We supply handling equipment to builders of press lines, who install it in lines of their own. They need a floor-mounted six-axis industrial robot arm that takes sheet blanks from one press and lays them in the next, complete with its sheet-gripping tool. It works in oil mist, beside people who know presses better than robots. It must therefore arrive tested, be placed by fork truck (tines up to 150 × 60 mm), and be repairable on site. Any motor must come out without parting the arm's joints.

The arm must hold its position, and the tool its sheet, when power fails. If an axis runs at full speed and load into the end of its travel, cheap parts may be spoiled but the frame may not.

The control cabinet exists. It gives each axis up to 12 A continuous from a 600 V bus, and it supplies 24 V and one RS-485 line. Air comes at 6 bar. All of it arrives at the foot. Line builders also fit their own tools, so the tool face must follow ISO 9409-1-160-6-M10.

| Target or limit | Value |
|---|---|
| Yearly volume | 800 |
| Payload at the tool face | 150 kg |
| Reach, vertical axis to wrist centre | 2,700 mm |
| Axis speeds, foot to tool | 110, 110, 100, 170, 170, 238 °/s |
| Turn about the vertical | ±185° |
| Radius swept by the turning body, arm upright, forearm excepted | 900 mm at most |
| Mass with tool and floor fixings | 1,600 kg at most |
| Sheet | up to 20 kg |
| Furthest pick-up point beyond the tool face | at least 900 mm |
| Protection, temperature | IP65, 10 to 55 °C |
| Life in line work | 20,000 h |
| Cost to make, without cabinet | €30,000 |

The designer's answer:

**What 150 kg at 2.7 m does to the shoulder**

I number the axes A1 to A6 from the foot. With the arm stretched level, the payload alone puts 150 × 9.81 × 2.58 m = 3,800 N m on A2. Link arm, forearm and wrist bring this to an estimated 8,900 N m. A 27 N m servo through a 221:1 reducer gives 27 × 221 = 5,970 N m before losses, about 5,000 after them. The shoulder needs help.

| Choice | Taken | Rejected | Why it loses |
|---|---|---|---|
| Carrying the arm | Springs | Counterweight | 5,500 N m at 0.5 m needs 1,120 kg, which breaks the mass limit |
| | | Larger A2 servo and reducer | A third motor size and a second large reducer, against the cost aim |
| Wrist motors | Behind the elbow | At the wrist | Three 12 kg motors moved 1.42 m out add 500 N m to A2 |
| Link arm | Aluminium | Iron | 2.6 times the mass in the same shape, all of it carried by A2 |

**A spring torque that vanishes when the arm is upright**

Three nested springs sit in a barrel beside the column. Their rod pulls on a pin 200 mm from A2. The barrel's pivot lies in line with that pin and A2 when the link arm is upright, so the pull then has no lever. With the arm level, the springs are 293 mm short of free length. At 98 N/mm that is 28.7 kN, and on a 193 mm lever it gives 5,550 N m.

The worst case is not the level arm. With the link arm about 40° forward and the forearm level, an estimated 4,900 N m remains for the drive. That is within 2% of the 5,000 N m rating, on estimates, and servos are usually rated for 40 °C, not 55, so a fit isn't shown. The cabinet's 12 A give only 12 × 1.6 / 27 × 5,000 = 3,560 N m. The springs must take at least the other 1,340 N m; they and their barrel have to be sized for that, and for the empty arm too. A1, A2 and A3 can then share one motor, and A1 and A2 one reducer.

**More than a full turn, and a runaway at its end**

A fixed stop cannot allow ±185°. A pawl on the base therefore tips 27° to either side as a lug under the column passes. It is caught at about ±189°.

On A1 and A2, rubber alone would pass a crash on to the castings. Each of their stops is a polyurethane pad on a steel tube that folds at an estimated 105 kN. On A2 the drive can push with 13,000 N m / 0.29 m = 45 kN, so a slow touch does not fold it. The stretched arm carries about 3.5 kJ at full speed, which takes 3.5 / 105 = 33 mm of the 46 mm tube. The rotor's share, under the weak spots, is too much for it.

**Three drives through one wrist**

The wrist motors are stacked at 155 mm behind the elbow. The A4 and A5 pinions lie only 52 mm from the forearm's axis, so jointed shafts inclined by 8.7° connect them. The A6 shaft runs straight down the middle, inside the A5 tube, and both pass through the hollow A4 reducer.

| Axis | Train | Ratio | Motor at full axis speed |
|---|---|---|---|
| A1, A2 | reducer | 221 | 4,050 of 4,500 rpm |
| A3 | reducer | 231 | 3,850 of 4,500 rpm |
| A4 | spur 18:34, reducer 81 | 153 | 4,340 of 6,000 rpm |
| A5 | spur 1:1, mitre, belt 2:1, reducer 81 | 162 | 4,590 of 6,000 rpm |
| A6 | mitre, belt 2:1, mitre, reducer 59 | 118 | 4,680 of 6,000 rpm |

A3 needs an estimated 3,100 N m against 4,900 rated. Boom and sheet ask about 330 N m of A5, which has 1,200. The bought reducers contain the joints' angular-contact bearings, so the castings locate them by pilots and screw circles. A5 alone has a further bearing, in the wrist's far cheek.

Both belts run side by side in the wrist's far cheek. They stay dry behind seals while the fast gears run in oil.

**Reaching into the press**

The gripping tool is a flat aluminium boom with three cross bars and six suction cups. The furthest cups lie 1,040 mm beyond the tool face, so the wrist stays outside the die. The ejector's suction valve is open without power, and a non-return valve keeps the vacuum.

**What 800 a year allows**

Sand casting suits the large hollow pieces: patterns are affordable at this volume, and cores form rooms that a weldment would need many plates for. It asks for 1 to 2° of draft on most faces and usually 4 mm of stock where faces are milled.

| Pieces | Material | Process |
|---|---|---|
| Base, column, spring barrel | Ductile iron | Sand cast, milled |
| Link arm, forearm, wrist fork, swing body, boxes | Aluminium A356 | Sand cast, milled |
| Pinions, spur and mitre gears | 16MnCr5 | Turned, teeth hobbed or milled, case-hardened |
| Shafts, spring rod | 42CrMo4 | Turned, ground |
| Bearing sleeves, tool flange | C45 | Turned |
| Belt pulleys | 6061-T6 toothed bar | Sawn, turned |
| Crush tubes | S235 | Turned |
| Floor plates, fork-pocket brackets | S235 | Laser-cut, the outrigger bent |
| Boom frame, cross bars | 6061-T6 | Sawn, the frame routed |

Motors, reducers, bearings, seals, belts, universal joints and vacuum parts are bought.

**Cables across a turning column**

Six power and six resolver cables leave the foot. They lie in a rolling conduit loop inside a conical guard. Those of the four elbow motors then climb the link arm's far side. A board in the foot turns the six resolver signals into the single RS-485 line. The tool's air and signal lines hang with slack round the wrist.

**Assembly and repair**

1. Base on its floor plates, then stops and A1 reducer.
2. Column and A1 motor.
3. Link arm with the A2 reducer, then the A2 motor.
4. Forearm and A3 motor.
5. The wrist, built on the bench, goes on as one unit.
6. The wrist motors slide in from behind with their shafts, guided through a hatch.
7. Cables, then the counterbalance, closed in a press beforehand.
8. Guards, lids, fork pockets and boom.

Each motor leaves by its own four screws once the arm is propped, for A2 also against the lift of the springs. A2 is drained first.

**Check against the brief**

| Target | Verdict |
|---|---|
| 800 a year | Processes chosen for it; capacity to be tested |
| 150 kg | Missed on 12 A in A2's worst pose. To be tested at full current: A2 has an estimated 2% static margin, which the larger springs must widen |
| Reach | Met: 350 + 1,250 + √(1,100² + 55²) = 2,701 mm |
| Speeds | Met by ratio; acceleration under load to be tested |
| ±185° | Met: stop at about 189° |
| Swept radius | Met: about 780 mm, at fork pockets and barrel |
| Mass | To be tested: 1,365 kg estimated |
| 20 kg sheet | To be tested on oily sheet: six 51 mm lips at 0.6 bar hold 735 N against 196 N of weight. Sideways slip governs; the acceleration it allows is still to be worked out |
| Pick-up point | Met: 1,040 mm |
| Tool face | Met: six M10 on a 160 mm circle, 100 mm recess, 10 mm pin |
| Cabinet supply | Missed on A2, to be tested on the rest: 4.9 kW at about 400 V draws 8 A, but 27 N m held at standstill may need about 17 A, at 1.6 N m/A |
| Fork truck | Met for the tines: pockets are 168 × 98 mm inside |
| Motor exchange | Met: four flange screws each; A1's motor lifts out of the open column |
| Arriving tested | Open: the test run before dispatch has yet to be laid down |
| Holding without power | Met for the arm: A2's brake holds 36 × 221 = 7,960 N m against 4,900, A3's 36 × 231 = 8,320 against 3,100, A5's 12 × 162 = 1,940 against about 330. Sheet to be tested |
| IP65, 10 to 55 °C | To be tested |
| 20,000 h | To be tested, after fatigue sums for springs, pinion bearings and mitre gears |
| Crash | Probably missed on A1 and A2 at full speed and load, see below. The plain rubber buffers of A3 and A5 are to be tested, but must first be resized: on A3, payload and rotor alone bring about 1.1 kJ, a mean of some 28 kN over all 40 mm of rubber. A4 and A6 have no stops, so the tool's hoses would tear; a hose-break valve in the forearm's air outlet then shuts, lest they whip, which is to be tested |
| €30,000 | Not costed; served by two motor sizes and the shared A1/A2 reducer |

Weak spots, open unless the model already answers them:

- **A2 crash.** The motor's rotor may add 0.8 kJ. The tube would then have to fold 41 of its 46 mm, which is more than it can, and the rest of the blow would reach the castings. The tubes must be longer, by a sum that counts rotor, weight and a drive still pushing; the lugs then move. A1's tubes must be longer too: 4.7 + 0.8 kJ would fold 52 of their 62 mm, even with the drive off. The cable loop rolls close behind them, so pawl and abutments need a new layout that still allows ±185°.
- **A2 abutment.** No riser fits over it on the column. Chills will probably leave a small shrink hole, in iron that only a crash loads. It must survive one, so the foundry tests each casting there by ultrasound. The largest hole allowed is still to be worked out, with the new stops.
- **Pinion bearings.** The front one carries about 1 kN at rated torque. That is roughly 5,000 h if run at top speed throughout. Line work is lighter, but its load cycle must show 20,000 h, or the bearing must grow.
- **Mitre gears.** Straight, unground teeth at 13 m/s will be heard, and handbooks advise them only to about 5 m/s. Ground spiral teeth must replace them.
- **Folded wrist.** It passes the link arm by an estimated 3 mm with A3 at 157°, and rubber gives more than that in a crash. A3 therefore ends at 145° and meets its buffer at 147°. Even pressed flat, the buffer's 40 mm on a lever of 250 mm let the forearm on by only 9°, to 156°.
- **Fork pockets.** They stand 1,055 mm apart, so the truck needs a wide carriage, about 1,200 mm. We must ask the buyer whether one is at hand; if not, the pockets need another place, since column, link arm and spring barrel fill the space between them.

**Springs and stops that the model still lacks**

The model that follows has neither the resized springs and barrel nor the new A1 and A2 stops yet. Both hold up its release, as do the mitre gears and the buffers of A3 and A5; the largest shrink hole can wait for the first castings.

design.py (build123d, millimetres) builds the pieces and their assembly, and ends with product, the parts list, where each made piece names the folder of its shop programs. Its other words: bodies: what moves as one, the first standing still; joins: how the copies of a body hold; joints: a tree, each at 0 in the pose drawn; loops: pins that close a linkage; couples: gears, screws, belts and cables; followers: pushed along until they touch; springs: their two ends; order: each copy with the way it comes from, and how far; show: about six seconds of the product at work; stands: false if it is held, hung or bolted down; mounted: what a wall, door or bench holds; pushed: stays until it is moved on; yearly: how many are made in a year; spec: the ratings, loads, sizes and flows of such a product; drives: what moves each axis; tools: tool points with their payload; unit: two parts of one bought reducer or screw; harnesses: wires and cables with their ends, holds and runs, cut to length; tolerances: datums, sizes and fits that matter, by piece. Part 1 of 7:

FILE: design.py
"""Six-axis press-tending robot: 150 kg payload, 2,700 mm reach, with its floor plates and vacuum boom."""

import math
from collections import namedtuple
from functools import cache

from build123d import *


# ---------------------------------------------------------------- axes and pose
SHOULDER_X, SHOULDER_Z = -350, 750
LINK_L, ELBOW_DROP, FOREARM_L, HAND_L = 1250, 55, 1100, 230
A1_TURN, LINK_LEAN, ARM_RISE, A4_ROLL, A5_BEND, A6_TURN = 50, 22, 11, 17, 84, 134
A1_RANGE, A2_RANGE, A3_RANGE, A4_RANGE, A5_RANGE, A6_RANGE = 185, (-90, 56), (-119, 145), 350, 125, 350

# ---------------------------------------------------------------- shop standards
STOCK, DRAFT, LEAD = 4, 2, 0.5  # machining stock, draft in degrees, lead-in chamfer
PLAY, TIGHT, K5 = 0.05, 0.03, 0.012  # off a pilot's diameter, onto a pressed one, onto a small bearing's seat
MILLED_PLAY = 0.12  # onto a milled bore that takes a bought spigot
PITCH = {3: 0.5, 4: 0.7, 5: 0.8, 6: 1, 8: 1.25, 10: 1.5, 12: 1.75, 16: 2, 20: 2.5, 24: 3, 36: 3}
CLEAR = {3: 3.4, 4: 4.5, 5: 5.5, 6: 6.6, 8: 9, 10: 11, 12: 13.5, 16: 17.5, 20: 22, 24: 26}  # ISO 273 medium
KEY_W, KEY_SUNK, KEY_SLOT, KEY_L, YOKE_KEY_L, LONG_KEY_L = 5, 3, 2.3, 14, 22, 40  # DIN 6885 A 5x5
BUFFER_D, BUFFER_L, BUFFER_STUD, OVERTRAVEL = 63, 40, 16, 2  # the stops of A1 to A3 are met end-on, those of A2 and A3 so many degrees past the range
# A stop of A1 or A2 is a pad for slow touches, on a steel tube that folds at 105 kN (135 kN at first) and is renewed after a crash
CRUSH_WALL, CRUSH_FLOOR, CRUSH_CAP_T, STOP_PAD = 3.5, 4, 8, (50, 10)
A1_FOLD, A2_FOLD = 62, 46  # free lengths of tube, for 4.7 and 3.5 kJ: the arm stretched out, at full load and speed
A1_STOP_L, A2_STOP_L = (CRUSH_FLOOR + fold + CRUSH_CAP_T + STOP_PAD[1] for fold in (A1_FOLD, A2_FOLD))
GAUGE_REACH, GAUGE_GAP, NOTCH_D = 22, 2, 6  # a mastering cartridge from its seat to its pin, which is pushed on into a notch of the next link

# ---------------------------------------------------------------- bought drives
Motor = namedtuple("Motor", "side length flange pilot circle screw shaft reach key stator rotor")
MAIN_MOTOR = Motor(192, 260, 16, 180, 215, 12, 32, 58, 10, 160, 104)  # IEC 60072 flange FF215
WRIST_MOTOR = Motor(150, 190, 12, 130, 165, 10, 24, 50, 8, 122, 78)  # IEC 60072 flange FF165
MOTOR_STACK, SOCKET_RISE = 155, 24
Reducer = namedtuple("Reducer", "length case rim rim_at rim_t spigot rim_circle rim_screw rim_count out out_t out_circle out_screw out_angles bore sink")
MAIN_GEAR = Reducer(150, 400, 480, 90, 32, 400, 440, 16, 16, 330, 7, 300, 16, tuple(q + a for q in range(0, 360, 90) for a in (-11, 0, 11)), 72, 20)
ELBOW_GEAR = Reducer(120, 270, 330, 24, 26, 270, 302, 12, 16, 220, 7, 180, 16, 16, 58, 0)
ELBOW_WASHER_T = 3  # its 16 carrier screws are tightened to 70 kN on hardened washers, and hold 15,000 N m
WRIST_GEAR = Reducer(74, 200, 238, 49, 15, 180, 218, 10, 16, 194, 16, 172, 8, tuple(range(9, 360, 18)), 42, 0)
ROLL_GEAR = WRIST_GEAR._replace(out_circle=108, out_screw=10, out_angles=tuple(range(15, 360, 30)))  # bolted to the fork from behind
HAND_GEAR = Reducer(65, 184, 188, 17, 38, 140, 168, 8, 12, 150, 14, 124, 8, tuple(range(15, 360, 30)), 42, 23)
GEAR_WALL, PILOT_DEPTH, SEAL_BORE, SEAL_W, ROLL_GRIP = 40, 5, 72, 8, 57
MAIN_RATIO, ELBOW_RATIO, WRIST_RATIO, HAND_RATIO = 221, 231, 81, 59
# A1, A2 and the wrist's fast gears (the spur room and the fork's mitre room) run in oil; the other reducers and the swing body take semi-fluid grease
CARRIER_RING, CARTRIDGE_RING = (260, 4), (57, 2.5)  # O-rings: bore, cord
OIL_ROOM_D, OIL_ROOM_DEPTH, CARRIER_GROOVE = 240, 20, 3.1
# The flanges of reducers, motors and boxes are set with liquid sealant, which is no piece
SMALL_BEARING, TUBE_BEARING, CHEEK_BEARING = (15, 32, 9), (25, 47, 12), (100, 125, 13)  # 6002, 6005, 61820
PULLEY_BEARING, HUB_BEARING, NEEDLE_BEARING = (15, 42, 13), (25, 62, 17), (15, 21, 12)  # 6302, 6305, HK 1512
EYE_BEARING, TRUNNION_BEARING = (50, 80, 40), (100, 150, 67)  # SL04 5010, SL04 5020
SMALL_SEAL, HUB_SEAL, ROD_WIPER = (20, 28, 6), (30, 42, 7), (50, 60, 7)  # shaft, bore, width

# ---------------------------------------------------------------- base
PLATE_T, PLATE_W, PLATE_AT = 25, 270, 540
FOOT_SIDE, FOOT_PAD, FOOT_H, PAD_H = 465, 495, 116, 42
BOLT_AT, BOLT_SHIFT, BOLT_GAP, FOOT_PIN, JACK_AT, FOOT_WASHER_T = 466, 30, 125, 20, -108, 4
ANCHORS = [(98, 98), (98, -56), (-56, 98)]  # a drill reaches each one past the boxes
A1_FACE = 360
PEDESTAL_R, PEDESTAL_H = 243, A1_FACE - MAIN_GEAR.rim_at - MAIN_GEAR.rim_t
GUARD_R0, GUARD_R1, GUARD_Z0, GUARD_Z1, GUARD_T, GUARD_SPAN = 440, 416, 118, 320, 2, 179.6
GUARD_HOLE, GUARD_SCREW_Z, GUARD_SCREW_ANGLES = 7.5, 132, (-58, -20, 20, 58)
BOX_X, BOX_Z, BOX_Y, BOX_LEAN, BOX_WALL, BOX_FLOOR = 468, 24, 207, 10, 6, 8
SIDE_BOX, MIDDLE_BOX = (126, 204, 112), (272, 226, 104)  # wide, high, deep; 4.7 between the cast boxes
BOX_PORT, BOX_PORT_Z, LID_T, LID_SCREW_IN = 50, 70, 6, 9
# A lid lands on its box's flange, and squeezes a ring of closed-cell foam by 30% into a groove inside the screws
BOX_FLANGE, FOAM_IN, FOAM_CORNER, FOAM_W, FOAM_T, FOAM_GROOVE = (12, 19), 6.5, 17, 5, 5, 3.5
TYPE_PLATE, TYPE_PLATE_T, TYPE_PLATE_SCREWS, TYPE_PLATE_AT = (140, 56), 1.5, (130, 46), 44
PAWL_X, PAWL_Z, PAWL_W, PAWL_T, PAWL_UP, PAWL_REST, PAWL_SWING = -254, 100, 50, 25, 260, 165, 27
PAWL_PIN, PAWL_HUB, ABUTMENT_R, ABUTMENT_Y = 32, 64, 352, 214
A1_LUG_X, A1_LUG_EDGE = (251, 305), [(27, 292), (37, 312), (37, 366), (110, 384)]  # half width, height: its upright face tips the pawl over
POST_AT, POST_D, POST_H, POST_STUD = (450, 160), 24, 208, 16
Clamp = namedtuple("Clamp", "wide high thick gap bore")  # one half
HOSE_CLAMP, TRUNK_CLAMP = Clamp(70, 28, 30, 56, 46), Clamp(86, 34, 30, 70, 58)  # for corrugated conduit
BOARD_W, BOARD_H, BOARD_T, BOARD_HOLES, BOARD_LIFT, BOARD_BOSS = 84, 96, 1.6, (74, 86), 10, 5
MAIN_CABLE, WRIST_CABLE, RESOLVER_CABLE, SIGNAL_CABLE, EARTH_WIRE, AIR_HOSE = 13, 9.8, 5, 5.2, 4.2, 8  # across

# ---------------------------------------------------------------- column
COLUMN_WALL, TABLE_R, TABLE_Z = 11, 455, 325
FAR_WALL_PADS = [(-300, 0, 103), (190, 470, 107)]  # the far wall is thicker at the A2 stops and at the pivot: from and to x, inner face
RIM_RELIEF_Y = 116  # it is faced behind the A2 reducer's rim
A1_SEAT, A2_FACE = A1_FACE + GEAR_WALL, 30
A2_SEAT = A2_FACE - GEAR_WALL
# Rows of a sculpted body: x, near y, far y, bottom z, top z, fullness of the near and of the far side (0 round, 1 square).
COLUMN_ROWS = [(-605, -70, 60, 738, 762, 0.3, 0.5), (-597, -140, 98, 686, 813, 0.3, 0.6), (-578, -175, 112, 633, 864, 0.35, 0.8),
               (-540, -198, 117, 570, 920, 0.4, 0.95), (-478, -213, 118, 498, 971, 0.45, 1), (-414, -225, 118, 425, 997, 0.45, 1),
               (-350, -240, 118, 335, 1005, 0.45, 1), (-270, -260, 118, 245, 994, 0.42, 1), (-180, -283, 118, 200, 958, 0.36, 1),
               (-70, -302, 118, 190, 884, 0.3, 1), (45, -305, 118, 190, 812, 0.3, 1), (160, -288, 120, 200, 750, 0.35, 1),
               (270, -252, 124, 210, 702, 0.5, 1), (370, -213, 128, 220, 672, 0.8, 1), (470, -185, 130, 230, 650, 0.9, 1)]
TABLE_TOP = [(TABLE_R, 341), (448, 348), (385, 354), (350, 368), (325, 390), (300, 396), (0, 408)]  # radius, height
TABLE_UNDER = [(0, 355), (178, 355), (188, 385), (296, 382), (317, 377), (343, 355), (382, 340), (430, 336), (434, TABLE_Z)]
BOWL = [(-178, -165), (-178, 102), (382, 102), (382, -165), (240, -222), (60, -252), (-90, -236)]
SIDE_HOLLOW = [(300, 364), (436, 364), (378, 630), (300, 630)]  # behind the side pad
MOUTH = [(-181, 0), (-128, 128), (0, 182), (122, 128), (200, 10), (236, -105), (150, -168), (0, -181), (-128, -128)]  # about A2
TAIL_X, TAIL_Z, TAIL_LEAN = 432, 480, 13
COVER_T, COVER_Y, GROMMET_D = 3, (-232, 105), 80
POCKET_L, POCKET_W, POCKET_H, POCKET_WALL, POCKET_X, POCKET_Z = 420, 180, 110, 6, -70, 580
POCKET_Y, POCKET_PLATE_T, POCKET_PLATE_W, POCKET_SCREWS, POCKET_SCREW_Z = -315, 15, 240, (-60, 15, 90), 503
OUTRIGGER_Y, OUTRIGGER_Z, OUTRIGGER_SCREW_Y, OUTRIGGER_T = (365, 545), 368, 405, 20
A2_BUFFER_R, STOP_Y, STOP_TOP, STOP_DRAFT = 290, 193, 226, 1.2
BUTTRESS_X, BUTTRESS_Z, BUTTRESS_W = -80, 392, 30
LUG_FACE, LUG_ANGLES = 21, (210, 46)  # the striking face lies so far ahead of the lug's radius
LUG_EDGES = [[(222, -LUG_FACE), (302, -LUG_FACE), (302, 3), (236, 72), (215, 66)],
             [(222, -LUG_FACE), (306, -LUG_FACE), (306, 32), (244, 106), (215, 80)]]  # along that radius, and back from it
OIL_PIPE_L, OIL_PIPE_HEX, SEALING_RING_T = 180, 22, 1.5
A2_GAUGE_AT, A3_GAUGE_X = (272, 51), 194  # radius and angle from A2; behind A3

# ---------------------------------------------------------------- link arm
LINK_SEAT = A2_FACE + MAIN_GEAR.rim_at + MAIN_GEAR.rim_t
LINK_NEAR, LINK_FAR, A3_FACE = 160, 300, 165
LINK_EDGE = [(0, -250), (125, -217), (217, -125), (250, 0), (217, 125), (150, 202), (80, 268), (54, 355), (63, 482), (81, 644), (93, 833),
             (104, 1011), (128, 1140), (150, 1250), (106, 1356), (0, 1400), (-106, 1356), (-150, 1250), (-150, 1140), (-154, 1020),
             (-181, 797), (-221, 592), (-257, 389), (-274, 226), (-270, 100), (-252, -10), (-217, -125), (-125, -217)]
LINK_POCKETS = [  # depth, corners
    (110, [(-246, 90), (-140, 222), (-73, 330), (-101, 413), (-214, 413), (-238, 238)]),
    (110, [(-132, 202), (-34, 230), (-69, 316)]),
    (110, [(-19, 234), (38, 240), (26, 301), (23, 378), (-41, 398), (-53, 325)]),
    (60, [(-98, 474), (-73, 394), (-32, 460)]),
    (70, [(-32, 410), (29, 390), (55, 588), (18, 592)]),
    (110, [(-207, 433), (-100, 438), (-124, 587), (-181, 580)]),
    (70, [(-176, 603), (-126, 605), (-118, 756), (-155, 754)]),
    (66, [(-148, 774), (-112, 772), (-94, 875), (-132, 877)]),
    (66, [(-131, 897), (-92, 895), (-66, 966), (-124, 950)]),
    (60, [(22, 608), (56, 606), (67, 743), (35, 745)]),
    (64, [(35, 763), (67, 763), (74, 888), (34, 880)]),
    (70, [(29, 900), (72, 908), (72, 974), (20, 962)]),
    (30, [(20, 982), (62, 991), (62, 1026), (24, 1022)]),
    (36, [(-73, 866), (14, 870), (0, 962), (-48, 956)]),
    (70, [(-88, 492), (-30, 478), (-1, 607), (17, 726), (14, 850), (-80, 846), (-100, 735), (-107, 619)])]
LINK_HOLES, LINK_HOLE_D, POCKET_R = [(-51, 790), (-62, 535)], 32, 11
LINK_HOLLOWS = [  # the box section behind the ribs: from and to depth, corners
    (84, 124, [(-85, 418), (-68, 366), (-52, 414), (22, 400), (42, 600), (58, 830), (69, 1010), (96, 1170), (-116, 1170), (-119, 1020), (-146, 797), (-184, 600), (-110, 604)]),
    (50, 90, [(-64, 882), (8, 886), (0, 978), (58, 994), (84, 1164), (-108, 1164), (-108, 978), (-44, 984)]),
    (18, 100, [(-130, 970), (-56, 988), (4, 988), (4, 1040), (82, 1044), (108, 1170), (120, 1222), (-128, 1222)])]
LINK_CORE_HOLE, LINK_GATE = (-40, 1060), -252.5
LINK_DRAINS = [(-180, 290), (-8, 310), (-105, 920), (48, 935)]
LINK_CLAMPS = [(-135, 424), (-40, 700)]
WRIST_COVE = [(210, -150), (219, 110), (156, 620)]  # an arc about the folded wrist: radius, distance from its centre

# ---------------------------------------------------------------- counterbalance
PIVOT_X, PIVOT_Z, PIVOT_BOSS, PIVOT_BORE, PIVOT_FACE, BALANCER_Y = 370, 595, 196, 136, 166, 350
BEAM_X, BEAM_Z, BEAM_TOP, BEAM_WALL = 268, 497, 620, 12  # inside corner of the angle beam that ties the pivot boss to the near wall
PIVOT_COVER, PIVOT_COVER_T, PIVOT_COVER_SCREWS = (188, 138), 6, (169, 8)
CRANK = (196, -42)  # the rod's pin on the link arm
BARREL_D, BARREL_WALL, BARREL_FRONT, BARREL_REAR, BARREL_HEAD, GUIDE_L = 324, 8, 390, -175, 20, 40
BARREL_SCREWS, BARREL_LID_T = (196, 296), 10
SPRING_L, SPRING_FREE = 460, 545
OUTER_SPRING, MIDDLE_SPRING, INNER_SPRING = (280, 25, 5.6), (222, 21, 7.25), (172, 17, 9.5)  # outside, wire, coils
BARREL_WAIST = (296, -95, 135)  # the wall is thicker at the trunnion: bore, from, to
CHEEK_HOLLOW = [(-157, 56), (-156, 105), (-95, 105), (-95, 56)]
ROD_D, ROD_THREAD, EYE_R, EYE_T, EYE_SHANK, PISTON_D, PISTON_T, PISTON_RIM = 50, 36, 58, 56, 110, 286, 22, 11

# ---------------------------------------------------------------- forearm
ARM_WALL, ARM_NOSE, ARM_TAIL, A3_SEAT = 12, -666, 228, -128
ARM_FAR = A3_FACE - ELBOW_GEAR.rim_at - ELBOW_GEAR.rim_t
ARM_TUBE = [(ARM_NOSE - STOCK, 119), (-480, 127), (-300, 133), (-120, 135), (0, 120), (110, 70)]  # x, radius
ARM_ROWS = [(-450, -50, 50, -150, 40, 0.2, 0.2), (-360, -72, 72, -176, 72, 0.4, 0.4), (-254, -88, 88, -200, 116, 0.6, 0.6),
            (-131, -95, 95, -229, 162, 0.8, 0.8), (18, -96, 96, -267, 193, 0.9, 0.9), (150, -94, 94, -303, 207, 1, 1),
            (ARM_TAIL + STOCK, -92, 92, -314, 213, 1, 1)]
HATCH_X, HATCH_Y, HATCH_D, HATCH_CAP = -405, -133, 92, 108
AIR_OUTLET_L, AIR_OUTLET_H, SIGNAL_OUTLET_H, CLIP_H = 44, 22, 40, 10
A3_GIVE = 10  # degrees that the folded forearm may go on into its buffer; pressed flat, that gives 9
A3_BUFFERS = [(-304, 33, -61), (-240, 114, 23)]  # x, z, and the angle at which each looks at an edge of the link arm
HORN_BACK, HORN_ROOT = (-342, 80), [(-385, -10), (-270, -20), (-180, 20), (-200, 112), (-370, 42)]
ARM_BOSSES = [(-273, -158, -104), (-37, -156, -104), (-274, 52, -100), (170, 107, -99), (-273, -158, 104), (170, 107, 99), (-412, -38, 134)]  # x, z, face y

# ---------------------------------------------------------------- wrist, from its centre toward the elbow
NOSE_X = FOREARM_L + ARM_NOSE
HOUSING_RIM, HOUSING_D, HOUSING_ROOM, HOUSING_FLOOR, HOUSING_END = 16, 190, 168, 474, 540
A4_FACE = NOSE_X - HOUSING_RIM - WRIST_GEAR.rim_t - WRIST_GEAR.rim_at
FORK_ROWS = [(0, -136, 125, -91, 91, 0.9, 0.5), (110, -134, 125, -92, 92, 0.9, 0.5), (200, -122, 125, -94, 94, 0.65, 0.5),
             (265, -108, 118, -96, 96, 0.35, 0.35), (310, -100, 104, -97, 97, 0.06, 0.08), (A4_FACE + STOCK, -98, 98, -98, 98, 0, 0)]
PILOT_D, SLEEVE_D = 80, 64
CHEEK_R, CHEEK_Y, A5_FACE, FAR_CHEEK, BELT_FLOOR, BELT_FACE = 98, -140, -105, 98, 111, 185
CASING_R, CASING_END, CASING_HALF, CASING_WALL, BELT_COVER_T = 92, 310, 72, 14, 5
GASKET_T, GASKET_GAP = 1, 0.8  # under the belt cover
CROTCH_ANGLE, CROTCH_OFF, SWING_R, SWING_FAR, SNOUT_D = 52, 102, 122, 93, 188
SWING_NEAR = A5_FACE + WRIST_GEAR.rim_at + WRIST_GEAR.rim_t
FLANGE_D, FLANGE_T, FLANGE_CIRCLE, FLANGE_RECESS, FLANGE_PIN = 200, 25, 160, 100, 10  # ISO 9409-1-160-6-M10
A6_FACE = FLANGE_T - HAND_L
SNOUT_X = A6_FACE + HAND_GEAR.rim_at + HAND_GEAR.rim_t
CAP_D, CAP_T, CAP_SINK = 192, 11, 6
NECK_HEADS, A5_GAUGE_X, NOTCH_PIN_D = (182, 20), 111, 10
GAUGE_ARM_L, GAUGE_ARM_W, GAUGE_ARM_T = (91, 78), 34, 10  # from screw to cartridge, of A4 and of A6, whose pad must pass the belt casing
GAUGE_DOWEL, GAUGE_DOWEL_GAP = (5, 16), 22
SPUR_M, SPUR_W, A4_TEETH, A5_TEETH, A4_SPUR_X, A5_SPUR_X = 2, 16, (18, 34), (26, 26), 432, 452
SPUR_GAP = SPUR_M * sum(A4_TEETH) / 2
PINION_M, PINION_TEETH, PINION_FROM, PINION_TO, BACKLASH = 2.5, 18, 84, 106, 0.12
A3_REACH = 120  # the A3 pinion is so much longer: it crosses the forearm and meshes inside its reducer
MITRE_M, MITRE_TEETH, MITRE_FRONT, MITRE_BACK, MITRE_BACKLASH = 2.5, 22, 22, 42, 0.15  # the backlash of a pair
A5_CROSS_X, A6_CROSS_X, CARTRIDGE_D, CARTRIDGE_RIM, CARTRIDGE_SCREWS = 253, 182, 62, 96, 80
BELT_PITCH, BELT_W, BELT_T, PULLEY_TEETH, PULLEY_W, PULLEY_Y = 5, 25, 1.6, (32, 64), 29, (117, 148)  # AT5
TENSIONERS, TENSIONER_D, TENSIONER_W, TENSIONER_THROW = [(95, 44.5), (140, 44.7)], 40, 27, 6  # of the A6 and the A5 belt
JOINT_BALL, JOINT_ROLLER = 26, 10
FRONT_CROSS, REAR_CROSS, YOKE_D, YOKE_L, SHAFT_D, SHAFT_L, SHAFT_END = 588, 1259, 40, 44, 25, 640, 25

# ---------------------------------------------------------------- boom
ADAPTER_T, SHOE_L, SHOE_T, FRAME_W, FRAME_T, FRAME_END, RAIL_W = 20, 80, 40, 136, 25, 1176, 40
FRAME_WINDOWS, FRAME_HOLES = [(150, 800), (840, 1140)], range(200, 1150, 50)  # along the boom, from the flange
BAR_D, BAR_L, BAR_AT, BAR_SUNK = 25, 870, (600, 750, 1100), 6
CUP_AT, CUP_ARM, CUP_ARM_T = [(0, -345, 1), (0, 250, 1), (1, -400, -1), (1, 140, 1), (2, -345, -1), (2, 320, -1)], 60, 16  # bar, along it, side

X, Y, Z = Vector(1, 0, 0), Vector(0, 1, 0), Vector(0, 0, 1)
ON_FLOOR = (Align.CENTER, Align.CENTER, Align.MIN)


# ================================================================ drawing aids
def sin(angle):
    return math.sin(math.radians(angle))


def cos(angle):
    return math.cos(math.radians(angle))


def tan(angle):
    return math.tan(math.radians(angle))


def polar(radius, angle):
    return radius * cos(angle), radius * sin(angle)


def at(x=0, y=0, z=0, way=Z):
    """A place whose own z points along way."""
    return Plane((x, y, z), x_dir=Z if way.X else X, z_dir=way).location


def up(height):
    return Pos(0, 0, height)


FLIP = Rot(180, 0, 0)


def ring(place, circle, angles):
    """Places on a bolt circle: at these angles, or so many evenly spaced, half a step off the x axis."""
    if isinstance(angles, int):
        angles = [(k + 0.5) * 360 / angles for k in range(angles)]
    return [place * Pos(*polar(circle / 2, a)) for a in angles]


def corners(place, w, h):
    return [place * Pos(i * w / 2, j * h / 2) for j in (-1, 1) for i in (-1, 1)]


def pair(place, gap):
    return [place * Pos(i * gap / 2, 0) for i in (-1, 1)]


def rod(place, d, z0, z1):
    return Solid.make_cylinder(d / 2, z1 - z0, Plane(place * up(z0)))


def block(place, w, h, z0, z1):
    return Solid.make_box(w, h, z1 - z0, Plane(place * Pos(-w / 2, -h / 2, z0)))


def boss(place, d, depth, draft=DRAFT):
    """A drafted boss whose face, d across, lies at place."""
    return Solid.make_cone(d / 2 + depth * tan(draft), d / 2, depth, Plane(place * up(-depth)))


def outline(points, radius=0):
    """A face through these corners, rounded."""
    if sum(a[0] * b[1] - a[1] * b[0] for a, b in zip(points, [*points[1:], points[0]])) < 0:
        points = points[::-1]
    face = Face(Wire.make_polygon(points))
    return face.fillet_2d(radius, face.vertices()) if radius else face


def oblong(w, h, radius=0):
    return outline([(-w / 2, -h / 2), (w / 2, -h / 2), (w / 2, h / 2), (-w / 2, h / 2)], radius)


def pad(place, w, h, depth, radius=8, draft=DRAFT):
    """A drafted pad whose face, w by h, lies at place."""
    more = depth * tan(draft)
    return Solid.make_loft([(place * up(-depth) * oblong(w + 2 * more, h + 2 * more, radius + more)).outer_wire(),
                            (place * oblong(w, h, radius)).outer_wire()], True)


def curve(points, y, inset=0):
    """A smooth closed line through points (x, z), given anticlockwise, moved inward by inset."""
    moved = []
    for before, here, after in zip([points[-1], *points], points, [*points[1:], points[0]]):
        along = ((Vector(here) - Vector(before)).normalized() + (Vector(after) - Vector(here)).normalized()).normalized()
        moved.append(Vector(here[0] - inset * along.Y, y, here[1] + inset * along.X))
    run = [0]
    for a, b in zip(points, [*points[1:], points[0]]):
        run.append(run[-1] + math.dist(a, b))
    return Wire([Edge.make_spline(moved, periodic=True, parameters=run)])


def even(rows, count):
    """Rows at even steps, on curves that pass through the given ones and never overshoot them."""
    gaps = [math.hypot(b[0] - a[0], max(abs(v - u) for u, v in zip(a[1:5], b[1:5]))) for a, b in zip(rows, rows[1:])]
    rates = [[(v - u) / h for u, v in zip(a, b)] for a, b, h in zip(rows, rows[1:], gaps)]
    slopes = [rates[0], *([2 * p * q / (p + q) if p * q > 0 else 0 for p, q in zip(a, b)] for a, b in zip(rates, rates[1:])), rates[-1]]
    for i in range(count):
        s, k = i * sum(gaps) / (count - 1), 0
        while k < len(gaps) - 1 and s > gaps[k]:
            s, k = s - gaps[k], k + 1
        t, h = s / gaps[k], gaps[k]
        yield [(1 + 2 * t) * (1 - t) ** 2 * a + t * (1 - t) ** 2 * h * p + t * t * (3 - 2 * t) * b + t * t * (t - 1) * h * q
               for a, b, p, q in zip(rows[k], rows[k + 1], slopes[k], slopes[k + 1])]


def cross_section(x, near, far, low, high, near_full, far_full, pull):
    """Four quarter curves, which lean in from the parting by the draft."""
    mid, edges = (low + high) / 2, []
    for y, z, full, way in ((far, high, far_full, 1), (near, high, near_full, -1), (near, low, near_full, 1), (far, low, far_full, -1)):
        side, crown = Vector(x, y, mid), Vector(x, 0, z)
        if pull == Y:
            corner = Vector(x, y, z - math.copysign(min(abs(y) * tan(DRAFT), abs(z - mid) / 8), z - mid))
        else:
            corner = Vector(x, y - math.copysign(abs(z - mid) * tan(DRAFT), y), z)
        reach, bulge, chord = 0.414 + 0.55 * full, min(1, 0.552 + full), (side + crown) / 2
        poles = [side, side + (corner - side) * reach, chord + (corner - chord) * bulge, crown + (corner - crown) * reach, crown]
        edges.append(Edge.make_bezier(*poles[::way]))
    return Wire(edges)


def sculpted(rows, wall=0, pull=Y, count=24):
    """A smooth solid along x through rows; with a wall, the room inside it."""
    def slope(k, i):
        a, b = rows[max(k - 1, 0)], rows[min(k + 1, len(rows) - 1)]
        return (b[i] - a[i]) / (b[0] - a[0])

    inner = [(r[0], *(r[i] + wall * math.hypot(1, slope(k, i)) * (1 if i % 2 else -1) for i in range(1, 5)), *r[5:]) for k, r in enumerate(rows)]
    return Solid.make_loft([cross_section(*row, pull) for row in even(inner, count)])


# ---------------------------------------------------------------- turned shapes
Round = namedtuple("Round", "outside inside", defaults=((),))  # two lines of (diameter, z), with z rising


def stepped(start, *steps, bore=False, lead=LEAD):
    """The line of a shaft or bore from start through steps (diameter, end z), its free corners chamfered."""
    way, points = -1 if bore else 1, []
    for k, (d, end) in enumerate(steps):
        before, after = (way * (d - steps[j][0]) > 2 * lead if 0 <= j < len(steps) else True for j in (k - 1, k + 1))
        points += [(d - 2 * lead * way, start), (d, start + lead)] if before else [(d, start)]
        points += [(d, end - lead), (d - 2 * lead * way, end)] if after else [(d, end)]
        start = end
    return points


def bored(start, *steps):
    return stepped(start, *steps, bore=True)


def half_section(shape):
    inside = shape.inside or [(0, shape.outside[0][1]), (0, shape.outside[-1][1])]
    return Plane.XZ * outline([(d / 2, z) for d, z in [*shape.outside, *inside[::-1]]])


def tube_section(bore, outside, z0, z1):
    return half_section(Round([(outside, z0), (outside, z1)], [(bore, z0), (bore, z1)]))


# ---------------------------------------------------------------- machined features; each place's z points at the tool
Seat = namedtuple("Seat", "name at d high inner fit spigot lead", defaults=(0, False, False, True))  # a round cut that stands on its floor
Flat = namedtuple("Flat", "name at w h high")  # a face-milled field
Holes = namedtuple("Holes", "name places d depth thread fit", defaults=(0, False))
Keyseat = namedtuple("Keyseat", "name at long")  # on the shaft's skin
Groove = namedtuple("Groove", "name at path wide deep")  # for a seal: path is its middle line, on the face
FLAT_R, DRILL_POINT = 25, 140


def tapped(name, places, size, length):
    return Holes(name, places, size, length + 3 * PITCH[size], length)


def spot_faces(name, places, d, high):
    return [Seat(name, place, d, high) for place in places]


def keyseat(d, z, long=KEY_L):
    return Keyseat("keyseat", at(d / 2, 0, z, X), long)


def band(path, wide):
    """The strip along a closed line."""
    return Face(path.offset_2d(wide / 2), [path.offset_2d(-wide / 2)])


def notch(place):
    """The cone in which a mastering pin finds its axis's zero."""
    return Holes("mastering notch", [place], NOTCH_D, 0.5)


def cutters(feature):
    """The solids that a feature takes away."""
    def spun(points):
        return Solid.revolve(half_section(Round(points)) if points[0][0] else Plane.XZ * outline([(d / 2, z) for d, z in points] + [(0, points[-1][1])]), 360, Axis.Z)

    if isinstance(feature, Flat):
        return [feature.at * Solid.extrude(oblong(feature.w, feature.h, FLAT_R), Z * feature.high)]
    if isinstance(feature, Groove):
        return [feature.at * up(1) * Solid.extrude(band(feature.path, feature.wide), Z * (-feature.deep - 1))]
    if isinstance(feature, Keyseat):
        ends = [rod(place, KEY_W, -KEY_SUNK, 1) for place in pair(feature.at, feature.long - KEY_W)]
        return [block(feature.at, feature.long - KEY_W, KEY_W, -KEY_SUNK, 1).fuse(*ends)]
    if isinstance(feature, Seat):
        d, top = feature.d, feature.high
        if feature.spigot:
            inside = [(feature.inner, 0), (feature.inner, top)]
            return [feature.at * Solid.revolve(half_section(Round([(d, 0), (d, top)], inside)), 360, Axis.Z)]
        mouth = [(d, top - LEAD), (d + 4 * LEAD, top + LEAD)] if feature.fit and feature.lead else [(d, top)]
        return [feature.at * spun([(d, 0), *mouth])]
    drill = feature.d - PITCH[feature.d] if feature.thread else feature.d
    line = [(0, -feature.depth - (drill <= 25) * drill / 2 / tan(DRILL_POINT / 2)), (drill, -feature.depth)]
    if feature.thread:
        line += [(drill, -feature.thread), (feature.d, -feature.thread)]
    hole = spun([*line, (feature.d, 1)])
    return [place * hole for place in feature.places]


def machine(features):
    """Cuts the features into the part that is being built."""
    add([solid for feature in features for solid in cutters(feature)], mode=Mode.SUBTRACT, clean=False)


def keyway(bore, z0, z1, width=KEY_W, depth=KEY_SLOT):
    return block(Pos((bore / 2 + depth) / 2, 0), bore / 2 + depth, width, z0, z1)


# ---------------------------------------------------------------- teeth
def flank(module, teeth, tip, backlash, pressure, shift):
    """An involute flank from root to tip: (radius, degrees from the middle of the gap)."""
    pitch = module * teeth / 2
    base, root = pitch * cos(pressure), pitch + (shift - 1.25) * module

    def unrolled(radius):
        angle = math.acos(min(1, base / radius))
        return math.tan(angle) - angle

    start = max(base, root)
    radii = [root] * (root < base) + [start + (tip - start) * t for t in (0, 0.4, 1)]
    return [(r, math.degrees((math.pi * module / 2 + backlash - 2 * shift * module * tan(pressure)) / 2 / pitch + unrolled(r) - unrolled(pitch))) for r in radii]


def tooth_gap(module, teeth, backlash=BACKLASH, pressure=20, shift=0):
    """The gap between two teeth, lying on the x axis."""
    side = flank(module, teeth, module * (teeth / 2 + shift + 1.15), backlash, pressure, shift)
    left, right = ([polar(r, way * a) for r, a in side] for way in (1, -1))
    edges = [Edge.make_line(right[0], left[0]), Edge.make_line(left[-1], right[-1])]
    for points in (left, right):
        edges.append(Edge.make_three_point_arc(*points[-3:]))
        if len(points) > 3:
            edges.append(Edge.make_line(*points[:2]))
    return Face(Wire(edges))


def tooth_gaps(module, teeth, z, **form):
    """All gaps of a wheel that has a tooth on its x axis."""
    gap = tooth_gap(module, teeth, **form)
    return [up(z) * Rot(0, 0, (k + 0.5) * 360 / teeth) * gap for k in range(teeth)]


# ================================================================ frames of the links, and places that pieces share
BASE = up(PLATE_T) * Rot(0, 0, -A1_TURN)
COLUMN = up(PLATE_T)
LINK = COLUMN * Pos(SHOULDER_X, 0, SHOULDER_Z) * Rot(0, LINK_LEAN, 0)
ARM = LINK * up(LINK_L) * Rot(0, ARM_RISE - LINK_LEAN, 0)
WRIST = ARM * Pos(-FOREARM_L, 0, -ELBOW_DROP)
FORK = WRIST * Rot(A4_ROLL, 0, 0)
SWING = FORK * Rot(0, -A5_BEND, 0)
TOOL = SWING * at(-HAND_L, way=-X) * Rot(0, 0, A6_TURN)
CRANK_PIN = LINK * at(CRANK[0], BALANCER_Y, CRANK[1], Y)
PIVOT = COLUMN * at(PIVOT_X, BALANCER_Y, PIVOT_Z, Y)
BALANCER = Plane(PIVOT.position, x_dir=-Y, z_dir=CRANK_PIN.position - PIVOT.position).location
BALANCER_L = (CRANK_PIN.position - PIVOT.position).length


def along_x(x, z=0):
    return at(x, 0, z, X)


def along_y(y, x=0, z=0):
    return at(x, y, z, Y)


def on_shoulder(y, way=Y):
    return at(SHOULDER_X, y, SHOULDER_Z, way)


def motor_screws(place, motor):
    return ring(place, motor.circle, 4)


def rim_screws(place, gear):
    return ring(place, gear.rim_circle, gear.rim_count)


def out_screws(place, gear):
    return ring(place, gear.out_circle, gear.out_angles)


def clamp_cuts(place, clamp=HOSE_CLAMP):
    return [Seat("clamp pad", place, clamp.wide + 14, STOCK + 1), tapped("clamp screws", pair(place, clamp.gap), 6, 14)]


def housed(bearing):
    """The M6 bore that grips an outer ring in steel or iron."""
    return bearing[1] - (0.025 if bearing in (EYE_BEARING, TRUNNION_BEARING) else 0.012)


def housed_in_alloy(bearing):
    """The bore that still grips an outer ring when the aluminium is at 70 C."""
    return round(bearing[1] - 0.006 - 0.0005 * bearing[1], 3)


def earth_cuts(place, wall):
    return [Seat("earth face", place, 26, 3), tapped("earth thread", [place], 8, wall)]


def carrier_cuts(name, place):
    """The seat of a main reducer's carrier: pilot, and the groove of the O-ring between the oil room and the screws."""
    bore, cord = CARRIER_RING
    return [Seat(f"{name} reducer pilot", place, MAIN_GEAR.out + MILLED_PLAY, PILOT_DEPTH, OIL_ROOM_D - 2, True),
            Groove(f"{name} O-ring groove", place, Wire.make_circle((bore + cord + 1) / 2), cord + 1, CARRIER_GROOVE)]


def gauge_pad_cuts(place):
    return [Seat("gauge arm face", place, GAUGE_ARM_W + 6, STOCK), tapped("gauge arm screw", [place], 8, 17),
            Holes("gauge arm dowels", pair(place, GAUGE_DOWEL_GAP), GAUGE_DOWEL[0], GAUGE_DOWEL[1] / 2 + 1, fit=True)]


def motor_cuts(place, wall, sealed=True):
    """The seat of a main motor: pilot, bore for the shaft seal, four threads."""
    return [Seat("motor pilot", place * up(-PILOT_DEPTH), MAIN_MOTOR.pilot + MILLED_PLAY / 2, PILOT_DEPTH, 60, True, lead=False),
            *[Seat("seal bore", place * up(-PILOT_DEPTH - 2 * SEAL_W), SEAL_BORE, 2 * SEAL_W, 60, True)] * sealed,
            tapped("motor screws", motor_screws(place, MAIN_MOTOR), MAIN_MOTOR.screw, wall)]


# ================================================================ base
FOOT_TURNS = [Rot(0, 0, 45 + 90 * k) for k in range(4)]
FOOT_BOLTS = [turn * Pos(BOLT_AT, BOLT_SHIFT + side * BOLT_GAP / 2, PAD_H) for turn in FOOT_TURNS for side in (-1, 1)]
FOOT_PINS = [turn * Pos(BOLT_AT, BOLT_SHIFT, PAD_H) for turn in FOOT_TURNS]
BOX_SEATS = [Plane((BOX_X, y, BOX_PORT_Z), x_dir=Y, z_dir=X).location for y in (-BOX_Y, BOX_Y, 0)]
BOX_SCREWS = (72, 44)
PAWL = at(PAWL_X, 0, PAWL_Z, -X)
PAWL_BUFFERS = [PAWL * Rot(0, 0, side * PAWL_SWING) * at(PAWL_REST, side * (PAWL_W / 2 + A1_STOP_L), (PAWL_T + 1) / 2, Y * -side) for side in (-1, 1)]
BASE_CLAMP = Rot(0, 0, -85) * Pos(355, 0, 32)
BASE_EARTH = Pos(*polar(345, 12), 24)
POST = Pos(*POST_AT, FOOT_H - 2)
A1_DRAIN = at(0, -PEDESTAL_R - 10, PEDESTAL_H - 31, -Y)  # behind the near half of the guard
GUARD_SLOPE = math.degrees(math.atan2(GUARD_R0 - GUARD_R1, GUARD_Z1 - GUARD_Z0))


def guard_radius(z):
    return GUARD_R0 - (z - GUARD_Z0) * tan(GUARD_SLOPE)


def guard_screws(turn):
    """Places on the guard's inner face."""
    return [Rot(0, 0, turn + a) * Pos(guard_radius(GUARD_SCREW_Z), 0, GUARD_SCREW_Z) * Rot(0, 90 - GUARD_SLOPE, 0) for a in GUARD_SCREW_ANGLES]


GUARD_SCREWS = guard_screws(90) + guard_screws(-90)
BASE_CUTS = [
    *(Flat("foot pad", turn * at(BOLT_AT - 12, way=-Z), 110, 290, STOCK + 1) for turn in FOOT_TURNS),
    Holes("foot bolts", [p * up(-PAD_H) * FLIP for p in FOOT_BOLTS], CLEAR[24] - 1, PAD_H + 4),
    Holes("locating pins", [p * up(-PAD_H) * FLIP for p in FOOT_PINS], FOOT_PIN, PAD_H + 5, fit=True),
    tapped("jacking threads", [turn * at(BOLT_AT, JACK_AT, 0, -Z) for turn in FOOT_TURNS], 20, PAD_H + 8),
    tapped("oil drain", [A1_DRAIN], 16, 16), Holes("oil way", [A1_DRAIN], 8, 72),
    Seat("reducer face", up(PEDESTAL_H), 2 * PEDESTAL_R + 70, STOCK + 1, 380),
    Seat("reducer pilot", up(PEDESTAL_H - 30), MAIN_GEAR.spigot + MILLED_PLAY, 30, 380, True),
    tapped("reducer screws", rim_screws(up(PEDESTAL_H), MAIN_GEAR), 16, 32),
    *spot_faces("bolt face", FOOT_BOLTS, 46, 4), *clamp_cuts(BASE_CLAMP, TRUNK_CLAMP), *earth_cuts(BASE_EARTH, 22),
    Seat("post face", POST, POST_D + 2, 4), tapped("gauge post", [POST], 12, 24),
    Holes("drain holes", ring(up(30), 720, 8), CLEAR[6], 30),
    Holes("cable ports", BOX_SEATS, BOX_PORT, 130),
    tapped("box screws", [p for seat in BOX_SEATS for p in corners(seat, *BOX_SCREWS)], 8, 16),
    tapped("stop pivot", [PAWL], 24, 32), tapped("buffer studs", PAWL_BUFFERS, 12, BUFFER_STUD + 3), tapped("guard screws", GUARD_SCREWS, 6, 12)]
BOX_FACE, STOP_FACE = (580, 0, FOOT_H + 2), (100, PAWL_Z - 38, PAWL_Z + 42)  # wide, from and to height
DRAIN_FACE = (50, A1_DRAIN.position.Z - 17, PEDESTAL_H - 12)


def base_hollows(floor):
    """Cored pockets in the foot's corners and sides, and under the stop's abutments."""
    pockets = [(0, 100, [(442, 84), (442, 222), (378, 222), (426, 84)]), (180, 166, [(202, 168), (285, 168), (268, 200), (168, 200)])]
    pockets += [(turn, top, points) for turn in (90, 180, 270)
                for top, points in ((92, [(448, 84), (442, 200), (388, 200), (426, 84)]), (102, [(448, 9), (448, 68), (428, 68), (433, 9)]))]
    for turn, top, points in pockets:
        for side in (-1, 1):
            roof = Rot(0, 0, turn) * at(0, 0, top, -Z) * outline([(x, side * y) for x, y in points], 6)
            yield Solid.extrude_taper(roof, Z * (floor - top), -DRAFT)


def abutment(seat):
    """The rib behind a buffer of the A1 stop."""
    low, high = ((seat * Pos(along, 0)).position for along in (-BUFFER_D / 2 - 3, BUFFER_D / 2))
    side = math.copysign(1, low.Y)
    edge = [(low.Y - 5 * side, 20), (low.Y, low.Z), (high.Y, high.Z), (side * ABUTMENT_Y, high.Z), (side * (ABUTMENT_Y + 6), 20)]
    return (Solid.extrude(Plane.YZ.offset(-90) * outline(edge), X * -270) & boss(up(PEDESTAL_H), 2 * ABUTMENT_R - 8, PEDESTAL_H, 1.2)) - rod(Pos(), 478, 0, 300)


@cache
def base_casting():
    rim = [(guard_radius(z) - 0.1, z) for z in (FOOT_H, FOOT_H + 28)]
    tub = [(rim[1][0] - 13, FOOT_H + 28), (420, 34), (408, 22), (270, 30), (PEDESTAL_R + 7, 48), (PEDESTAL_R, PEDESTAL_H + STOCK)]
    cup = [(196, PEDESTAL_H + STOCK), (194, PEDESTAL_H - 32), (188, PEDESTAL_H - 36), (0, PEDESTAL_H - 36)]
    under = [(0, PEDESTAL_H - 46), (196, PEDESTAL_H - 48), (214, PEDESTAL_H - 56), (230, PEDESTAL_H - 84), (236, 16), (245, 5)]
    side = FOOT_PAD * math.sqrt(2) - FOOT_SIDE
    octagon = [(Rot(0, 0, 90 * k) * Pos(FOOT_SIDE, y)).position for k in range(4) for y in (-side, side)]
    with BuildPart() as base:
        revolve(Plane.XZ * outline([(532, 5), (532, PAD_H), (484, FOOT_H - 14), (470, FOOT_H - 4), (454, FOOT_H), *rim, *tub, *cup, *under]), Axis.Z)
        extrude(outline([(p.X, p.Y) for p in octagon], 50), 300, taper=DRAFT, mode=Mode.INTERSECT)
        for turn in FOOT_TURNS:  # a niche for each pair of bolts, and a pad under it
            niche = Plane.XZ * outline([(443, PAD_H + 2), (560, PAD_H + 2), (560, 130), (440.5, 130)])
            add(turn * Rot(0, 0, -16) * Solid.revolve(niche, 32, Axis.Z), mode=Mode.SUBTRACT)
            add(pad(turn * at(BOLT_AT - 12, 0, -STOCK, -Z), 80, 260, 12))
        add(pad(Pos(BOX_X - 62, 0, FOOT_H), 130, 534, FOOT_H - 5, draft=1.2) - rod(Pos(), 864, 0, 200) - boss(FOOT_BOLTS[-1] * up(1) * FLIP, 48, 90, 1))
        add(pad(Pos(PAWL_X - STOCK + 27, 0, PAWL_Z + 38), 54, 76, PAWL_Z + 12) - rod(Pos(), 474, 0, 300))
        add([rod(PAWL, 50, -34, -8), *(abutment(seat) for seat in PAWL_BUFFERS)])
        add(list(base_hollows(4)), mode=Mode.SUBTRACT)
        add(boss(BASE_CLAMP * up(STOCK), TRUNK_CLAMP.wide + 8, 16))
        add(pad(Pos(0, A1_DRAIN.position.Y + 12 - STOCK, PEDESTAL_H - 14), 36, 24, PEDESTAL_H - 40, 4, 0) - rod(Pos(), 478, 0, 300))
    return base.part


def make_base():
    with BuildPart() as base:
        add(base_casting())
        add([block(Pos(BOX_X + 10, 0), 20, *BOX_FACE), block(Pos(PAWL_X - 10, 0), 20, *STOP_FACE),
             block(Pos(0, A1_DRAIN.position.Y - 10) * Rot(0, 0, 90), 20, *DRAIN_FACE)], mode=Mode.SUBTRACT)
        machine(BASE_CUTS)
    return base.part


# ================================================================ column
TAIL = Pos(TAIL_X, 0, TAIL_Z) * Rot(0, -TAIL_LEAN, 0) * Plane((0, 0, 0), x_dir=Y, z_dir=X).location
TAIL_SCREWS = [TAIL * Pos(p) for p in ((-150, -45), (70, -45), (-160, 110), (-90, 110))]
POCKET_SEATS = [at(x, POCKET_Y, POCKET_SCREW_Z, -Y) for x in POCKET_SCREWS]
SPARE_BOSSES = [at(POCKET_SCREWS[0], -302, 655, -Y), at(POCKET_SCREWS[2], -292, 655, -Y)]
TIE_HOLES = [*SPARE_BOSSES, *(seat * up(STOCK) for seat in POCKET_SEATS)]  # for the machining fixture
OUTRIGGER_SEATS = [Pos(x, OUTRIGGER_SCREW_Y, OUTRIGGER_Z) for x in POCKET_SCREWS]
OUTRIGGER_SCREWS = [seat * up(-26) * FLIP for seat in OUTRIGGER_SEATS]
TABLE_DRAINS = [(-50, -205, 400), (90, -205, 400), (200, -150, 398), (215, 70, 400), (-270, 310, 353), (290, 290, 353), (-170, 375, 353), (205, 355, 353)]
SIDE_PAD = at(0, COVER_Y[0], 0, -Y)
KEY_PORT, SIDE_THREADS, SIDE_PORT = SIDE_PAD * Pos(PIVOT_X, PIVOT_Z), [SIDE_PAD * Pos(344, z) for z in (500, 550)], SIDE_PAD * Pos(394, 412)
LOOP_PLUG = Pos(196, -315, 372)
EAR_SCREWS = [SIDE_PORT * Pos(0, z) for z in (-48, 54)]
WALL_BOSSES = [along_y(119, -138, 905), along_y(119, -43, 776)]
A2_STOPS = [on_shoulder(STOP_Y) * Rot(0, 0, limit - lug - side * OVERTRAVEL) * at(A2_BUFFER_R, -side * (LUG_FACE + 1 + A2_STOP_L), 0, Y * side)
            for limit, lug, side in zip(A2_RANGE, LUG_ANGLES, (1, -1))]
A2_BUFFERS = [place * Rot(side * STOP_DRAFT, 0, 0) for place, side in zip(A2_STOPS, (1, -1))]
NOTCH_Y = LINK_NEAR - 2 * GAUGE_GAP
A1_GAUGE = POST * up(POST_H + GAUGE_GAP + GAUGE_REACH)  # over the post with the column straight ahead
A1_GAUGE_FACE = (38, 32, 3)  # long, wide, off the cartridge
A2_NOTCH = Pos(SHOULDER_X, 0, SHOULDER_Z) * along_y(NOTCH_Y, *polar(*A2_GAUGE_AT))  # under its cartridge with the link arm upright
A1_FILLER = Pos(0, -113, A1_SEAT)
A2_PLUGS = ring(on_shoulder(A2_SEAT, -Y), 226, (102, 258))
LOOP_CLAMP = Rot(0, 0, -28) * at(360, 0, TABLE_Z + 5, -Z)
TABLE_CLAMPS = [Pos(130, 200, 404) * Rot(0, 0, 80), Pos(-130, 290, 404) * Rot(0, 0, 66)]
COLUMN_EARTH = Pos(200, -30, 398)
PIVOT_SEAT = along_y(PIVOT_FACE, PIVOT_X, PIVOT_Z)

COLUMN_CUTS = [
    *carrier_cuts("A1", at(0, 0, A1_FACE, -Z)),
    Holes("A1 carrier screws", out_screws(at(0, 0, A1_FACE, -Z), MAIN_GEAR), CLEAR[16], GEAR_WALL + 4), *clamp_cuts(LOOP_CLAMP, TRUNK_CLAMP),
    Flat("A1 motor face", up(A1_SEAT), 198, 198, 9), *motor_cuts(up(A1_SEAT), 22),
    *(Seat("screw face", place, 40 if place.position.Y > place.position.X else 26, 4) for place in out_screws(up(A1_SEAT), MAIN_GEAR)),
    *clamp_cuts(TABLE_CLAMPS[0]), *clamp_cuts(TABLE_CLAMPS[1]), *earth_cuts(COLUMN_EARTH, 16),
    Seat("filler face", A1_FILLER, 26, 6), tapped("oil filler", [A1_FILLER], 16, 16),
    Flat("outrigger pads", OUTRIGGER_SEATS[1], POCKET_PLATE_W + 30, 90, STOCK + 2),
    *spot_faces("screw face", OUTRIGGER_SCREWS, 26, 8), Holes("outrigger screws", OUTRIGGER_SCREWS, CLEAR[16], 32),
    *carrier_cuts("A2", on_shoulder(A2_FACE)), Seat("rim relief", on_shoulder(RIM_RELIEF_Y), MAIN_GEAR.rim + 12, STOCK, MAIN_GEAR.case + 6),
    Holes("A2 carrier screws", out_screws(on_shoulder(A2_FACE), MAIN_GEAR), CLEAR[16], GEAR_WALL + 5),
    Seat("trunnion face", PIVOT_SEAT, PIVOT_BOSS + 8, STOCK + 1, 130),
    Seat("trunnion bearing seat", PIVOT_SEAT * up(-2 * TRUNNION_BEARING[2]), housed(TRUNNION_BEARING), 2 * TRUNNION_BEARING[2], PIVOT_BORE, True),
    tapped("bearing cover screws", ring(PIVOT_SEAT, *PIVOT_COVER_SCREWS), 6, 16),
    tapped("buffer studs", A2_BUFFERS, 12, BUFFER_STUD + 3), notch(A2_NOTCH),
    tapped("zero gauge", [A1_GAUGE * up(-16) * FLIP], 12, GAUGE_REACH),
    tapped("accessory threads", WALL_BOSSES, 8, 26), tapped("ear screws", EAR_SCREWS, 6, 12),
    Flat("A2 motor face", on_shoulder(A2_SEAT, -Y), 198, 198, STOCK + 1), *motor_cuts(on_shoulder(A2_SEAT, -Y), 22),
    *spot_faces("screw face", out_screws(on_shoulder(A2_SEAT, -Y), MAIN_GEAR), 26, STOCK + 1),
    *spot_faces("oil pipe face", A2_PLUGS, 32, STOCK + 1), tapped("oil pipes", A2_PLUGS, 16, 16),
    *spot_faces("boss face", POCKET_SEATS, 50, STOCK + 1), tapped("pocket screws", POCKET_SEATS, 16, 29), tapped("spare threads", SPARE_BOSSES, 16, 29),
    Holes("tie holes", [*TIE_HOLES, *(along_y(119, p.position.X, p.position.Z) for p in TIE_HOLES)], CLEAR[6], 60),
    Holes("drain holes", [Pos(*p) for p in TABLE_DRAINS], CLEAR[6], 40),
    Holes("key port", [KEY_PORT], 22, 62), tapped("accessory threads", SIDE_THREADS, 8, 12),
    Seat("plug face", LOOP_PLUG, 36, STOCK + 2), tapped("greasing hole of the cable loop", [LOOP_PLUG], 16, 16), tapped("slot cover screws", TAIL_SCREWS, 8, 18)]


def table_dome():
    return Solid.revolve(Plane.XZ * outline([(0, TABLE_Z), (TABLE_R - 4, TABLE_Z), (TABLE_R, TABLE_Z + 4), *TABLE_TOP]), 360, Axis.Z).rotate(Axis.Z, 100)


def table_pad(seat, wide, long):
    """A pad under a seat on the table, which runs inward so that the pattern draws."""
    x, y, z = seat.position
    return pad(at(x, y + math.copysign(wide / 2, y), z - 12, Y * math.copysign(1, y)), wide, 30, long, 6, 1.2)


def mouth(inset):
    """The motor recess, widening toward its egg-shaped mouth."""
    return Pos(SHOULDER_X, 0, SHOULDER_Z) * Solid.make_loft([curve(MOUTH, A2_SEAT - STOCK - inset, inset + 9), curve(MOUTH, -340, inset - 5)], True)


def a1_lug():
    return Solid.extrude(Plane.YZ.offset(A1_LUG_X[0]) * outline([*A1_LUG_EDGE, *((-y, z) for y, z in A1_LUG_EDGE[::-1])]), X * (A1_LUG_X[1] - A1_LUG_X[0]))


def a2_abutment():
    """The block between the two A2 stops, the foot that spreads their blow over the wall, and the buttress down to the table."""
    edge = [(stop * Pos(side * along, 0)).position for stop, side in zip(A2_STOPS, (1, -1)) for along in (-BUFFER_D / 2, BUFFER_D / 2)]
    middle, section = sum(edge, Vector()) / 4, Wire.make_polygon(edge)
    ends = [Pos(0, y - STOP_Y) * section.offset_2d((STOP_Y - y) * tan(STOP_DRAFT), Kind.INTERSECTION) for y in (112, STOP_TOP)]
    foot = Plane((middle.X, 0, middle.Z), x_dir=(middle.X - SHOULDER_X, 0, middle.Z - SHOULDER_Z), z_dir=Y).location
    slopes = [(foot * Pos(0, down, y) * oblong(wide, long, 6)).outer_wire() for y, wide, long, down in ((112, BUFFER_D + 16, 170, 25), (NOTCH_Y, BUFFER_D + 10, 86, 3))]
    buttress = pad(along_y(STOP_TOP - 2, BUTTRESS_X, (middle.Z + BUTTRESS_Z) / 2), BUTTRESS_W, middle.Z - BUTTRESS_Z, STOP_TOP - 114, 4, STOP_DRAFT)
    return [Solid.make_loft(ends, True), Solid.make_loft(slopes, True), buttress]


def oil_room(place):
    """The cored recess over a main reducer's first stage, round the hub of the seal and the bosses of the motor's screws."""
    with BuildPart() as room:
        add(rod(place, OIL_ROOM_D, -OIL_ROOM_DEPTH, 20))
        add([boss(place * up(-6), SEAL_BORE + 20, OIL_ROOM_DEPTH, 5), *(boss(p, 28, OIL_ROOM_DEPTH, 5) for p in motor_screws(place * up(-6), MAIN_MOTOR))], mode=Mode.SUBTRACT)
    return room.part


def pivot_beam():
    """A deck and a bulkhead across the tail, and the saddle in which they hold the pivot boss."""
    outer, under, far = BEAM_X - BEAM_WALL, BEAM_Z - BEAM_WALL, FAR_WALL_PADS[1][2]
    angle = [(outer, under), (TAIL_X, under), (TAIL_X, BEAM_Z), (BEAM_X, BEAM_Z), (BEAM_X, BEAM_TOP), (outer, BEAM_TOP)]
    saddle = [(BEAM_X - 4, BEAM_Z - 4), (TAIL_X, BEAM_Z - 4), (TAIL_X, BEAM_TOP - 6), (BEAM_X - 4, BEAM_TOP - 6)]
    with BuildPart() as beam:
        extrude(Plane.XZ.offset(-4) * outline(saddle), far, Y)
        add(rod(along_y(0, BEAM_X + 18, BEAM_Z + 18), 32, 0, far + 6), mode=Mode.SUBTRACT)
        extrude(Plane.XZ * outline(angle, 5), 300, both=True)
    return beam.part


def flare(long, wide):
    """A section of the neck's foot, fuller on the near side."""
    return Pos(-190, 0) * Wire([Edge.make_bezier((s * long, 0), (s * long, 0.55 * y), (0.55 * s * long, y), (0, y)) for s, y in
                                ((1, wide - 45), (-1, wide - 45), (-1, -wide - 45), (1, -wide - 45))])


@cache
def column_skin():
    with BuildPart() as skin:
        add(sculpted(COLUMN_ROWS, count=36))
        add(pad(SIDE_PAD * Pos(420, 470), 210, 370, 62, 60))
        add([block(Pos(), 2000, 2000, 0, TABLE_Z + 10), block(TAIL, 900, 900, 0, 200)], mode=Mode.SUBTRACT)
        add(block(TAIL * along_y(0, COVER_Y[0]) * Rot(0, 0, 45), 7, 7, -200, 250), mode=Mode.SUBTRACT)
        add(table_dome())
        foot = [up(z) * flare(a, b) for z, a, b in ((344, 258, 250), (372, 228, 205), (410, 208, 165), (470, 205, 140))]
        add(Solid.make_loft(foot))  # the neck flares into the table
        add(boss(PIVOT_SEAT * up(STOCK), PIVOT_BOSS - 8, PIVOT_FACE + STOCK - 2, 1.5))
        add([boss(place, 46, 48) for place in SPARE_BOSSES + [seat * up(STOCK) for seat in POCKET_SEATS]])
        add([pad(at(195, -296, 388, -Y), 140, 90, 50), pad(at(286, -262, 390, -Y), 50, 84, 40)])  # lashing pad and its buttress
        add(boss(on_shoulder(0, Z) * Pos(26, 0, 258), 104, 30, 12))  # pad on the shoulder's crown
        add([*(table_pad(place, 50, 110) for place in OUTRIGGER_SEATS), *(table_pad(place, HOSE_CLAMP.wide + 8, place.position.Y) for place in TABLE_CLAMPS), table_pad(LOOP_PLUG, 44, 80)])
        add([a1_lug(), *a2_abutment(), boss(A2_NOTCH, 36, NOTCH_Y - 1, 1.2)])
        add(pad(A1_GAUGE * along_y(16, -2, -6), 32, 17, POST_AT[1] + 15, 4, 1.2))  # ear of the A1 cartridge
    return skin.part
